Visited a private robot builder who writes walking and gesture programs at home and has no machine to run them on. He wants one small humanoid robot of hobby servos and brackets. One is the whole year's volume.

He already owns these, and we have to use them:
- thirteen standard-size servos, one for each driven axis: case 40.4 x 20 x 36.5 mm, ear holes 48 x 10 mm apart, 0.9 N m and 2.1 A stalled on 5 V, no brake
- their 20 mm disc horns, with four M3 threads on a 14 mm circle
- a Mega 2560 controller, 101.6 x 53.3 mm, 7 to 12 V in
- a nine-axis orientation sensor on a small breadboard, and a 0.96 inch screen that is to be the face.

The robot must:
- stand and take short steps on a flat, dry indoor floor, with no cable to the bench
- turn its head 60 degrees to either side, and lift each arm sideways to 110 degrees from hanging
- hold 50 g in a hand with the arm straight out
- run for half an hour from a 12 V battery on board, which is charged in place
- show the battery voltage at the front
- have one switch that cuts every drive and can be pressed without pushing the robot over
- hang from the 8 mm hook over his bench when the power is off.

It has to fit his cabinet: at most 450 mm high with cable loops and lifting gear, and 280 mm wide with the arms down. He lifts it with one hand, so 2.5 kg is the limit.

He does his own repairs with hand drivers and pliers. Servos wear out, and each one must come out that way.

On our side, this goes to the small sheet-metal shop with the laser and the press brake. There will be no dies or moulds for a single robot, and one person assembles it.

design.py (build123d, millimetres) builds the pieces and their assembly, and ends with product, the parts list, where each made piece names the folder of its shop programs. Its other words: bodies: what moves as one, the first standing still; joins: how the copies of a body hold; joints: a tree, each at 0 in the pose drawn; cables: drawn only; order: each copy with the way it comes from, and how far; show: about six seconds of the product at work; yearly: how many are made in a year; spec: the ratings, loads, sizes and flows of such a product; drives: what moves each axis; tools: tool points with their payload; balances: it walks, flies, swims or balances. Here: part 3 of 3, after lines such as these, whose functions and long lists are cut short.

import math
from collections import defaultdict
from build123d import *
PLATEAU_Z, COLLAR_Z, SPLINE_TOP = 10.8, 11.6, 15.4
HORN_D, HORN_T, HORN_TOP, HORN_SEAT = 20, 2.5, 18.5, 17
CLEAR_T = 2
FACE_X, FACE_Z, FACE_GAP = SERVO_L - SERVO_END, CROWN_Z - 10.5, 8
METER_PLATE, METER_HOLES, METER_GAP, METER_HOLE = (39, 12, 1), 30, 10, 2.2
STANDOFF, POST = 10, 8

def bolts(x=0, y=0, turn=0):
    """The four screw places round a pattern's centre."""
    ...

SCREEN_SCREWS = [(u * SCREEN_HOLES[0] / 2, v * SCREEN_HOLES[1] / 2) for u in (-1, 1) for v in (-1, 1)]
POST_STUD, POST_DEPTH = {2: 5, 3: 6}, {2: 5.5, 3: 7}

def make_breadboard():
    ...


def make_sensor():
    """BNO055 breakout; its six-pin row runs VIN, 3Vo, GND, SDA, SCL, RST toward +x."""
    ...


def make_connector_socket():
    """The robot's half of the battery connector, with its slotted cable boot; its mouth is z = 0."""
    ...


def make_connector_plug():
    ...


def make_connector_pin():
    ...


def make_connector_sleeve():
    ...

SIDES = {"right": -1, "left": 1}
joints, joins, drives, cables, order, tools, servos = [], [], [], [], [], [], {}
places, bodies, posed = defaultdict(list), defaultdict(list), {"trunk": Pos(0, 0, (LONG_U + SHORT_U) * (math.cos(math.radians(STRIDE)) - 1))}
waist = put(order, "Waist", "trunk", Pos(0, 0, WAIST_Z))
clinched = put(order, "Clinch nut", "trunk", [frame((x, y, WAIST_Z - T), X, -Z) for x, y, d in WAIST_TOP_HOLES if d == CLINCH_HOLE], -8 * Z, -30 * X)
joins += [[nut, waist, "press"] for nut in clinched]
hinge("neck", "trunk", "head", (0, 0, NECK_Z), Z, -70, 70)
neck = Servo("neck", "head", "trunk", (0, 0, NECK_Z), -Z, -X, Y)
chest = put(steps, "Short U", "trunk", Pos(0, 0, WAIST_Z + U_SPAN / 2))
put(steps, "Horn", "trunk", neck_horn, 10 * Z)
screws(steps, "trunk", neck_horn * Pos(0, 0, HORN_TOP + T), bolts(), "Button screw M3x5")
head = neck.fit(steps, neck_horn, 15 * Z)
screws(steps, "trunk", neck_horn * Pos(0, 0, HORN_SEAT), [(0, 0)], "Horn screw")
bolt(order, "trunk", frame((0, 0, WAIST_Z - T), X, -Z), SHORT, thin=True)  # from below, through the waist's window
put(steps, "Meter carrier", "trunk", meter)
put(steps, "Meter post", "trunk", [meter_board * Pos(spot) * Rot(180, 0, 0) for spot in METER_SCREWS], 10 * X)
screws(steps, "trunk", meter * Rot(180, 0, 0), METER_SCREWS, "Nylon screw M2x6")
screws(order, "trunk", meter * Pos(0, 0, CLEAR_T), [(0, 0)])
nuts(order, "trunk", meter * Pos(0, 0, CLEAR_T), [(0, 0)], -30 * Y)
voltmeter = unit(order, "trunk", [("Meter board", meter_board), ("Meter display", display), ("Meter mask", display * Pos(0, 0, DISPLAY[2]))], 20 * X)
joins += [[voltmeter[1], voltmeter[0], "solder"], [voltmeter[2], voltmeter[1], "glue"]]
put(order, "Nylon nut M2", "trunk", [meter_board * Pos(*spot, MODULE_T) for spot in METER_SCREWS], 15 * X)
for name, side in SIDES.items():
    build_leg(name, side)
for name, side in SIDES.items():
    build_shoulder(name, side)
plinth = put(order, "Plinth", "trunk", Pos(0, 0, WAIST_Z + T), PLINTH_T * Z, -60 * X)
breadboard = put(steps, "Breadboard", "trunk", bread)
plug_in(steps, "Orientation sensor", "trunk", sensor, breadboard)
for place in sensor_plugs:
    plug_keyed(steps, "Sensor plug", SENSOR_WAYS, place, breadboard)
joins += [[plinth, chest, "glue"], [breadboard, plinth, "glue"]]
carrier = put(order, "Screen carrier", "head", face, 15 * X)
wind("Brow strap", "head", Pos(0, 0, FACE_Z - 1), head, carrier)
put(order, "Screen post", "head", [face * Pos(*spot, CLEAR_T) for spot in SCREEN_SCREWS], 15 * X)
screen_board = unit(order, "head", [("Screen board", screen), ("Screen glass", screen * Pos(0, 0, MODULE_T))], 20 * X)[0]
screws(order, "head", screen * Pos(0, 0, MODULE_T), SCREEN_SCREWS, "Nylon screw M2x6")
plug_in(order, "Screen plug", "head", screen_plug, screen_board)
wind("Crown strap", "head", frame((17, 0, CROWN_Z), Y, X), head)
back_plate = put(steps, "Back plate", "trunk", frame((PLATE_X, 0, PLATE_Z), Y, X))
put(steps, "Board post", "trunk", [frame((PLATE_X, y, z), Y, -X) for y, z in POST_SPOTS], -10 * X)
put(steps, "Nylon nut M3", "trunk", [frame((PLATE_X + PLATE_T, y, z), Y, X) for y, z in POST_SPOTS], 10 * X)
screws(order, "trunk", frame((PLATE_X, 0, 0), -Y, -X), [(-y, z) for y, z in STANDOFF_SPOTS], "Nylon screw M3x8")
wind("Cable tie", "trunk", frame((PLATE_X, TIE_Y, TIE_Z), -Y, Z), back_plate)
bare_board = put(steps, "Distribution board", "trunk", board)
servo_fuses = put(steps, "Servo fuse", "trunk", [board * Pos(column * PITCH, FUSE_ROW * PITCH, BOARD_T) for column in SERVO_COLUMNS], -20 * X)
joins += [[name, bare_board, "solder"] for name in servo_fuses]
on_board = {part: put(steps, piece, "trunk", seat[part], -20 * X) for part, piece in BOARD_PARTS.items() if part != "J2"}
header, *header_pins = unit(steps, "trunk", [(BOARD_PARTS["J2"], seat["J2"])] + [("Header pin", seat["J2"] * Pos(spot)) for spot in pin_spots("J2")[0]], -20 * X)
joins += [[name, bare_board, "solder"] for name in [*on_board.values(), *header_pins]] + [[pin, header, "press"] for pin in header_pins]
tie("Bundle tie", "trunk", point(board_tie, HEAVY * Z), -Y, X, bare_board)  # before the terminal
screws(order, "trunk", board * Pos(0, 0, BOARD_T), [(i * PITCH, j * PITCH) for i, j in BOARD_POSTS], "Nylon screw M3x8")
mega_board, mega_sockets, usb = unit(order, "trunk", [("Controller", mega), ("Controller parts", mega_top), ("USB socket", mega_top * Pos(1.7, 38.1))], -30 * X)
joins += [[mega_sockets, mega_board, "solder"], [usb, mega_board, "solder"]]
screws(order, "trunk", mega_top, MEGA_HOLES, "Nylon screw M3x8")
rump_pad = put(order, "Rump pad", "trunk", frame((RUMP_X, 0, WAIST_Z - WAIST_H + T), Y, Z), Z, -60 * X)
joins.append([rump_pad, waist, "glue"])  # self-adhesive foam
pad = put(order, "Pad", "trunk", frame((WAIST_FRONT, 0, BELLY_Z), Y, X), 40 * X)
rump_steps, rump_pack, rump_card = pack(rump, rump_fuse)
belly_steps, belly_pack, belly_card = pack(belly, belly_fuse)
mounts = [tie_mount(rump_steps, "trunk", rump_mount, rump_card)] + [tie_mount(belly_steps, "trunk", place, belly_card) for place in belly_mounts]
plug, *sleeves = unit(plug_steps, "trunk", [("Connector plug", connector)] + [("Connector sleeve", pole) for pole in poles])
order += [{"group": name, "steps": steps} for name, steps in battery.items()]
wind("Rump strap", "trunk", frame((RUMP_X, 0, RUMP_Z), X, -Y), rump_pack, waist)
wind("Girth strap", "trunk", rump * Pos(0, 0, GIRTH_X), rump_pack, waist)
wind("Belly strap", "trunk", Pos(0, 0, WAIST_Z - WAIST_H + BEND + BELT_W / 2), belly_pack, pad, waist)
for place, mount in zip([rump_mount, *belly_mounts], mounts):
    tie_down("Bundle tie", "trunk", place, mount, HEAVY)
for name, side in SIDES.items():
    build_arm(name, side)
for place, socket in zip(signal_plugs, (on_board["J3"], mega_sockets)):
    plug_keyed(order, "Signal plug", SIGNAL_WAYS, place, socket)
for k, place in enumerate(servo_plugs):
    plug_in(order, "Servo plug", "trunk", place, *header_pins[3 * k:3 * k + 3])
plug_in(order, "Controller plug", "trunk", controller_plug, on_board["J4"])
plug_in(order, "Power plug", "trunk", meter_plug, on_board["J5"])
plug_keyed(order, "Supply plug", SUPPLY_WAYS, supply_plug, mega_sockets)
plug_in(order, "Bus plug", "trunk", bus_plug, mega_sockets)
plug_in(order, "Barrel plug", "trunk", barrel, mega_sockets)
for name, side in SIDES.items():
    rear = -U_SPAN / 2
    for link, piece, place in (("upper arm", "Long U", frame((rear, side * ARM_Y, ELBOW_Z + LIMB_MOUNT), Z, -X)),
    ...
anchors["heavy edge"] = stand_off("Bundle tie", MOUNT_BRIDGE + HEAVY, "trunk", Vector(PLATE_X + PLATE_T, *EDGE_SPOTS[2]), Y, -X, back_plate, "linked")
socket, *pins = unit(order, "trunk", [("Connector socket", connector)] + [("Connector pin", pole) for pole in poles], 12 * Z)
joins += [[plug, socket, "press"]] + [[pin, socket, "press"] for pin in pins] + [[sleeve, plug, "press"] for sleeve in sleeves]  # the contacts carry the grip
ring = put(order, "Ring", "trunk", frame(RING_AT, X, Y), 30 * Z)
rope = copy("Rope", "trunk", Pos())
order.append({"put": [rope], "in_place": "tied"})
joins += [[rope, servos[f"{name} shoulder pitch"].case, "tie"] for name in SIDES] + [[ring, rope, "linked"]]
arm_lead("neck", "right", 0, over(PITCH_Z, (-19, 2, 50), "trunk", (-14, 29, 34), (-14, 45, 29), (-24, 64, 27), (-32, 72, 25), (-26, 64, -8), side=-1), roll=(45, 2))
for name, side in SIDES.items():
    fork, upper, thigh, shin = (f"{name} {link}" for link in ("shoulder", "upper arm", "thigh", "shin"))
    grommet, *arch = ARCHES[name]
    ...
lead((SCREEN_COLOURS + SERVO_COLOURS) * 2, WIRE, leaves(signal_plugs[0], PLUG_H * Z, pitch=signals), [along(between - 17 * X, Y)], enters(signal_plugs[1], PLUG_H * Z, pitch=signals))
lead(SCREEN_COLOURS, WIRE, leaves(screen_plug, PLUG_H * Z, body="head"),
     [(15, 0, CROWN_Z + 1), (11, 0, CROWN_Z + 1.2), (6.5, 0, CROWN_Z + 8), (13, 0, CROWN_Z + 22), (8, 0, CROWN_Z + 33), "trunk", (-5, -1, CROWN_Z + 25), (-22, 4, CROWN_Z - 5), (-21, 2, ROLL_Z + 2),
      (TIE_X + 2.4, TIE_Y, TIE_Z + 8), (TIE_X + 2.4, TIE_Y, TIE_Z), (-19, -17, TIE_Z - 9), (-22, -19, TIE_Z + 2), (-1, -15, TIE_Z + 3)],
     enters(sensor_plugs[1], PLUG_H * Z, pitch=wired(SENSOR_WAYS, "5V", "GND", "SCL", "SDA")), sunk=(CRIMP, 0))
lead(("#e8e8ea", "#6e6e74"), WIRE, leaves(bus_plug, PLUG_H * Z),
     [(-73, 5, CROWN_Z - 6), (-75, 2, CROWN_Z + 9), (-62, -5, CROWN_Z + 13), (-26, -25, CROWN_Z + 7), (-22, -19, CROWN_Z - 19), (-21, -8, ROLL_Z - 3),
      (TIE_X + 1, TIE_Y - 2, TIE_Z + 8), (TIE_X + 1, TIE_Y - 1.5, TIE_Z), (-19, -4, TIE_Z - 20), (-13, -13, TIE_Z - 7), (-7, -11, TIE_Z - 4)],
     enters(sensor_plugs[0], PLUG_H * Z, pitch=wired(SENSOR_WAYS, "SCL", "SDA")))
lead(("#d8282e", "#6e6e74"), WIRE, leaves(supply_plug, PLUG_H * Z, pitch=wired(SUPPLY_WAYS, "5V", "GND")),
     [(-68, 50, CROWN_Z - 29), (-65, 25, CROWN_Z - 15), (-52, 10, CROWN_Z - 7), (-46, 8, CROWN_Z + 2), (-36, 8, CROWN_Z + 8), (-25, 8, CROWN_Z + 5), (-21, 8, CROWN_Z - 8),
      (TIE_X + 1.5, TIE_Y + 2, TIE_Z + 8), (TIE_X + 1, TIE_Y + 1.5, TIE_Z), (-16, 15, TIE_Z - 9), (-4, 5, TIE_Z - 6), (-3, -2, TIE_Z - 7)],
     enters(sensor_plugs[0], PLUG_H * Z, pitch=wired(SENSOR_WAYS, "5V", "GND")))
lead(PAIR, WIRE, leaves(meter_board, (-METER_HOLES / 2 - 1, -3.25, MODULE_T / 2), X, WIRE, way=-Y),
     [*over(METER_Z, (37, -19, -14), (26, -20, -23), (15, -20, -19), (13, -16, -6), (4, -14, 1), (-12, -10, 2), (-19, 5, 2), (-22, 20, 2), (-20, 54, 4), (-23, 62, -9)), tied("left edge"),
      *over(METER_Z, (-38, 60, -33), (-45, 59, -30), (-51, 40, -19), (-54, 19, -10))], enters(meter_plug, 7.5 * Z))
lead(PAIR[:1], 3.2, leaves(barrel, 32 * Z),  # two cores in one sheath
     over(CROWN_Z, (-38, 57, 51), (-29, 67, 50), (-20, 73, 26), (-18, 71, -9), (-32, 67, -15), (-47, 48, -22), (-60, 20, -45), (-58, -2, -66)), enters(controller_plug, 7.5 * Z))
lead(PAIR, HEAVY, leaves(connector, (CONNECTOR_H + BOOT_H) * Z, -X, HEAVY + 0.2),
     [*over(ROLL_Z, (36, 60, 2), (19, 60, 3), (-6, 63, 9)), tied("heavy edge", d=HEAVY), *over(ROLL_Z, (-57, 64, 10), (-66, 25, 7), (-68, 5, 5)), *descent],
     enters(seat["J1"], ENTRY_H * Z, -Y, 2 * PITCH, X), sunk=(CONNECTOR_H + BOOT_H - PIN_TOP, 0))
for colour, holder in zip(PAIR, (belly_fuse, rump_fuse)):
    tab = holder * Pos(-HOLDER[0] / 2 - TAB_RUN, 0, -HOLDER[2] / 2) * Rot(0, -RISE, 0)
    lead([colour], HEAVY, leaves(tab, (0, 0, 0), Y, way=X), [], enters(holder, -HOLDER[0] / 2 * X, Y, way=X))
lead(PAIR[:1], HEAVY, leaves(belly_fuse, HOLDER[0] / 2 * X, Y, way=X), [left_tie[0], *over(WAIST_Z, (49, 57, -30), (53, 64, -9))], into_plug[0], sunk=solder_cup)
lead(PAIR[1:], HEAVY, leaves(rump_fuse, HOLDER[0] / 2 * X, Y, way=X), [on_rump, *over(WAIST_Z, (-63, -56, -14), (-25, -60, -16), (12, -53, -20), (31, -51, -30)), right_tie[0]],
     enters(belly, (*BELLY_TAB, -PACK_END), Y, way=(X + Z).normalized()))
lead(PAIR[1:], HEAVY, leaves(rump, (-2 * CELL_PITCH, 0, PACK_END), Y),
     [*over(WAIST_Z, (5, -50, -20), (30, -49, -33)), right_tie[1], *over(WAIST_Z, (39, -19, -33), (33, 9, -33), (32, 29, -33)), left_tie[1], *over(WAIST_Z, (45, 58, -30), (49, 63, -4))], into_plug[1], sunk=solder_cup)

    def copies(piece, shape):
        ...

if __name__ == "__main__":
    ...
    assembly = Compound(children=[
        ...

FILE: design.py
        *copies("Breadboard", make_breadboard()),  # Breadboard
        *copies("Orientation sensor", make_sensor()),  # Orientation sensor
        *copies("Connector socket", make_connector_socket()),  # Connector socket
        *copies("Connector plug", make_connector_plug()),  # Connector plug
        *copies("Connector pin", make_connector_pin()),  # Connector pin
        *copies("Connector sleeve", make_connector_sleeve()),  # Connector sleeve
    ])


def bracket(folder):
    return {"folder": folder, "material": "aluminium 5052-H32", "finish": "#1c1c1e anodised"}


def clear(folder):
    return {"folder": folder, "material": "acrylic", "finish": "clear"}


def bought(name, material, finish, grams, **more):
    return {"bought": name, "material": material, "finish": finish, "grams": grams, **more}


def nylon(name):
    return {"bought": name, "material": "PA6", "finish": "white plastic"}


def tapped(start, end, d=3, pitch=0.5):
    return {"male": False, "d": d, "pitch": pitch, "from": list(start), "to": list(end)}


def post(d, length, grams):
    pitch = {2: 0.4, 3: 0.5}[d]
    threads = [tapped((0, 0, length), (0, 0, length - POST_DEPTH[d]), d, pitch), {**tapped((0, 0, 0), (0, 0, -POST_STUD[d]), d, pitch), "male": True}]
    return bought(f"nylon board standoff M{d} x {length} + {POST_STUD[d]}, male-female", "PA6", "white plastic", grams, threads=threads)


def stride(free, standing):
    """The free foot pushes off with its outer edge until the weight lies over the standing ankle; only then is it lifted."""
    lean, push, lift, swing = SIDES[standing] * 9, SIDES[standing] * 22, 40, 30
    return [{"move": {f"{standing} ankle": lean, f"{free} ankle": push}, "seconds": 0.7},
            {"move": {f"{free} hip": lift, f"{free} knee": lift, f"{free} ankle": lean, f"{free} shoulder pitch": -swing, f"{standing} shoulder pitch": swing}, "seconds": 0.6},
            {"move": {f"{free} hip": 0, f"{free} knee": 0, f"{free} ankle": push, f"{free} shoulder pitch": 0, f"{standing} shoulder pitch": 0}, "seconds": 0.6},
            {"move": {f"{standing} ankle": 0, f"{free} ankle": 0}, "seconds": 0.6}]


SERVO = "standard-size metal-gear servo, MG996R class, 55 g, 0.9 N m on 5 V"
BEARING = "flanged ball bearing F693ZZ 3 x 8 x 4"
PACK = "NiMH battery pack, 5 sub-C cells, 6 V 4 Ah"
MEGA = "Mega 2560 microcontroller board, 7 to 12 V"
SCREEN = "OLED screen module 0.96 inch, I2C, 5 V"
METER = "three-digit LED voltmeter module, two-wire, 3 to 30 V"
HEADER = "pin header 3x13, 2.54 mm pitch, straight"
SOCKET, PLUG = (f"polarised battery connector {half}, 2 poles, 60 A" for half in ("socket", "plug"))
BLACK, BLUE, RED, TAPE = "black plastic", "#1c5c94 plastic", "#d8343c plastic", "#19191c fabric"

product = {
    "name": "13-axis servo-bracket humanoid",
    "yearly": 1,  # a hobbyist's one-off
    "pieces": {
        "Waist": bracket("waist"), "Cradle": bracket("cradle"), "Hip cradle": bracket("hip_cradle"), "Long U": bracket("long_u"), "Short U": bracket("short_u"),
        "Oblique U": bracket("oblique_u"), "Angle": bracket("angle"), "Flat link": bracket("flat_link"), "Foot": bracket("foot"),
        "Sole": {"folder": "sole", "material": "rubber", "finish": "#9aa0a2 rubber"},
        "Back plate": clear("back_plate"),
        "Screen carrier": {**clear("screen_carrier"), "threads": [tapped((x, y, 0), (x, y, CLEAR_T), 2, 0.4) for x, y in SCREEN_SCREWS]},
        "Meter carrier": clear("meter_carrier"),
        "Plinth": clear("plinth"),
        "Pad": {"folder": "pad", "material": "foam", "finish": "white foam"},
        "Rump pad": {"folder": "rump_pad", "material": "foam", "finish": "#2a2a2c foam"},
        "Distribution board": {"folder": "distribution_board", "material": "FR4", "finish": "#b5603c plastic"},
        "Servo case": bought(SERVO, "PA6-GF30", BLACK, 53.8),
        "Servo output": bought(SERVO, "brass", "brass", 1.2, threads=[tapped((0, 0, SPLINE_TOP), (0, 0, SPLINE_TOP - 6))]),
        "Horn": bought("disc horn 25T, 20 mm, four M3", "aluminium", "aluminium", 2.2, threads=[tapped((x, y, HORN_TOP), (x, y, HORN_TOP - HORN_T)) for x, y in bolts()]),
        "Bearing outer ring": bought(BEARING, "bearing steel 100Cr6", "steel", 0.7),
        "Bearing inner ring": bought(BEARING, "bearing steel 100Cr6", "steel", 0.3),
        "Horn screw": {"bought": "ISO7045 M3x6", "finish": "blackened steel"},
        **{f"Screw {size}": {"bought": f"ISO7045 {size}", "finish": "nickel"} for size in ("M3x5", "M3x6", "M3x8")},
        **{f"Button screw {size}": {"bought": f"ISO7380 {size}", "finish": "nickel"} for size in ("M3x5", "M3x6")},
        "Screw M4x8": bought("cross-recess pan head screw JIS B 1111 M4x8", "steel", "nickel", 1.3, threads=[{**tapped((0, 0, 0), (0, 0, -8), 4, 0.7), "male": True}]),
        "Sunk screw": {"bought": "ISO10642 M3x8", "finish": "nickel"},
        **{f"Nut {size}": {"bought": f"ISO4032 {size}", "finish": "nickel"} for size in ("M3", "M4")},
        "Clinch nut": {"bought": "CLINCH M3", "finish": "zinc steel"},  # pressed in after anodising
        "Thin nut M3": {"bought": "ISO4035 M3", "finish": "nickel"},
        "Washer": bought("captive washer for M3, 6 x 0.5", "steel", "nickel", 0.1),
        **{f"Nylon screw {size}": nylon(f"ISO7045 {size}") for size in ("M2x6", "M3x8")},
        **{f"Nylon nut {size}": nylon(f"ISO4032 {size}") for size in ("M2", "M3")},
        "Brass standoff": bought("brass board standoff M3 x 10, tapped through", "brass", "brass", 1.76, threads=[tapped((0, 0, 0), (0, 0, STANDOFF))]),
        "Board post": post(3, POST, 0.3), "Screen post": post(2, FACE_GAP, 0.12), "Meter post": post(2, METER_GAP, 0.15),
        "Pack": bought(PACK, "steel", "#8f897c paint", 205),
        "Pack cap": bought(PACK, "card", "#7d958f plastic", 1),
        "Sleeve lip": bought(PACK, "PVC", "clear", 0.2),
        "Belly strap": bought("hook-and-loop strap 20 x 330", "fabric", TAPE, 4),
        "Girth strap": bought("hook-and-loop strap 12 x 290", "fabric", TAPE, 2),
        "Rump strap": bought("hook-and-loop strap 12 x 180", "fabric", TAPE, 1.2),
        **{f"{kind} tie": bought("cable tie 2.5 x 100", "PA6", BLACK, 0.2) for kind in ("Cable", "Flat", "Bundle", "Anchor", "Plate")},

        "Tie mount": bought("self-adhesive tie mount 12.5 x 12.5", "PA6", BLACK, 0.4),
        "Brow strap": bought("hook-and-loop strap 12 x 150", "fabric", TAPE, 1),
        "Crown strap": bought("hook-and-loop strap 12 x 140", "fabric", TAPE, 1),
        "Ring": bought("welded ring 3.5 x 25", "stainless steel 304", "steel", 5),
        "Rope": bought("braided polyester cord, 4 mm", "fabric", "#f2efe6 fabric", 5),
        "Controller": bought(MEGA, "FR4", "white plastic", 20),
        "Controller parts": bought(MEGA, "PBT-GF30", BLACK, 13),
        "USB socket": bought(MEGA, "steel", "steel", 4),
        "Battery terminal": bought("terminal block, 2 poles, pcb 5.08 mm, 2.5 mm2, 16 A", "PA6", "#3d62b0 plastic", 2.5),
        "Fuse": bought("mini blade fuse 15 A in an in-line holder", "PVC", BLACK, 6),
        "Regulator": bought("L7808 voltage regulator, 8 V, TO-220; it sheds 0.5 W at the controller's 0.13 A", "epoxy", "black plastic", 2),
        "Branch fuse": bought("resettable fuse, radial, 1.1 A, 30 V", "epoxy", "#d8a828 plastic", 0.3),
        "Servo fuse": bought("resettable fuse, surface-mounted, size 1206, 6 V, holds 0.9 A, trips below 2.1 A", "epoxy", "#2f8f5b plastic", 0.01),
        "Main switch": bought("right-angle board rocker switch 21 x 15 with fixing lugs, 1-pole, 16 A", "PA6", BLACK, 6),
        "Converter": bought("step-down converter module, wide sixteenth brick, 9 to 18 V in, 5 V 30 A out", "FR4", "#1f6b3a plastic", 25),
        "Servo header": bought(HEADER, "PBT-GF30", BLACK, 1),
        "Header pin": bought(HEADER, "brass", "brass", 0.04),
        "Signal socket": bought("pin socket 1x15, 2.54 mm pitch", "PBT-GF30", BLACK, 1.2),
        "Power socket": bought("keyed board socket, 2 ways, 3 A", "PA6", "white plastic", 0.3),
        "Controller socket": bought("keyed board socket, 3 ways, 3 A", "PA6", "white plastic", 0.4),
        "Servo plug": bought("servo lead plug, 3 ways, 3 A", "PA6", BLACK, 0.5),
        "Screen plug": bought("jumper plug, 4 sockets", "PA6", BLACK, 0.6),
        "Signal plug": bought("jumper plug, 15 ways, 14 pins", "PA6", BLACK, 2),
        "Sensor plug": bought("jumper plug, 5 ways, 4 pins", "PA6", BLACK, 0.7),
        "Supply plug": bought("jumper plug, 8 ways, 7 pins", "PA6", BLACK, 1.1),
        "Key peg": bought("polarising key for 2.54 mm sockets", "PA6", "white plastic", 0.01),
        "Bus plug": bought("jumper plug, 2 pins", "PA6", BLACK, 0.3),
        "Power plug": bought("keyed lead plug, 2 ways, 3 A", "PA6", "white plastic", 0.2),
        "Controller plug": bought("keyed lead plug, 3 ways, 3 A", "PA6", "white plastic", 0.3),
        "Barrel plug": bought("DC plug 5.5 x 2.1", "PVC", BLACK, 4),
        "Screen board": bought(SCREEN, "FR4", BLUE, 2.2),
        "Screen glass": bought(SCREEN, "glass", "#22262c plastic", 1.6),
        "Meter board": bought(METER, "FR4", BLUE, 1),
        "Meter display": bought(METER, "epoxy", "#e4ecdc plastic", 2),
        "Meter mask": bought(METER, "PC", BLACK, 0.1),
        "Breadboard": bought("mini breadboard 45 x 34.5, 170 points, self-adhesive", "ABS", "white plastic", 12),
        "Orientation sensor": bought("nine-axis orientation sensor module BNO055, I2C, 5 V", "FR4", BLUE, 3),
        "Connector socket": bought(SOCKET, "PA6", RED, 4),
        "Connector pin": bought(SOCKET, "brass", "brass", 1.6),
        "Connector plug": bought(PLUG, "PA6", RED, 1.6),
        "Connector sleeve": bought(PLUG, "brass", "brass", 1.1),
    },
    "bodies": dict(bodies),
    "joins": joins,
    "joints": joints,
    "drives": drives,
    "tools": tools,
    "balances": True,
    "cables": cables,
    "order": order,
    "show": [
        {"move": {"neck": 50, "right shoulder roll": 120, "right elbow": 50, "left shoulder pitch": 40}, "seconds": 1},
        {"move": {"neck": -30, "right elbow": -30, "left shoulder roll": 40, "left elbow": -50}, "seconds": 0.6},
        {"move": {"neck": 0, "right shoulder roll": 10, "right elbow": 0, "left shoulder pitch": 0, "left shoulder roll": 5, "left elbow": 0}, "seconds": 0.9},
        *stride("right", "left"),
        *stride("left", "right"),
    ],
    # The controller keeps each range and trims each zero; without power the joints sag, and the sling takes the robot.
    "spec": {"grams": 2200, "volts": 12, "run_hours": 0.5},
}
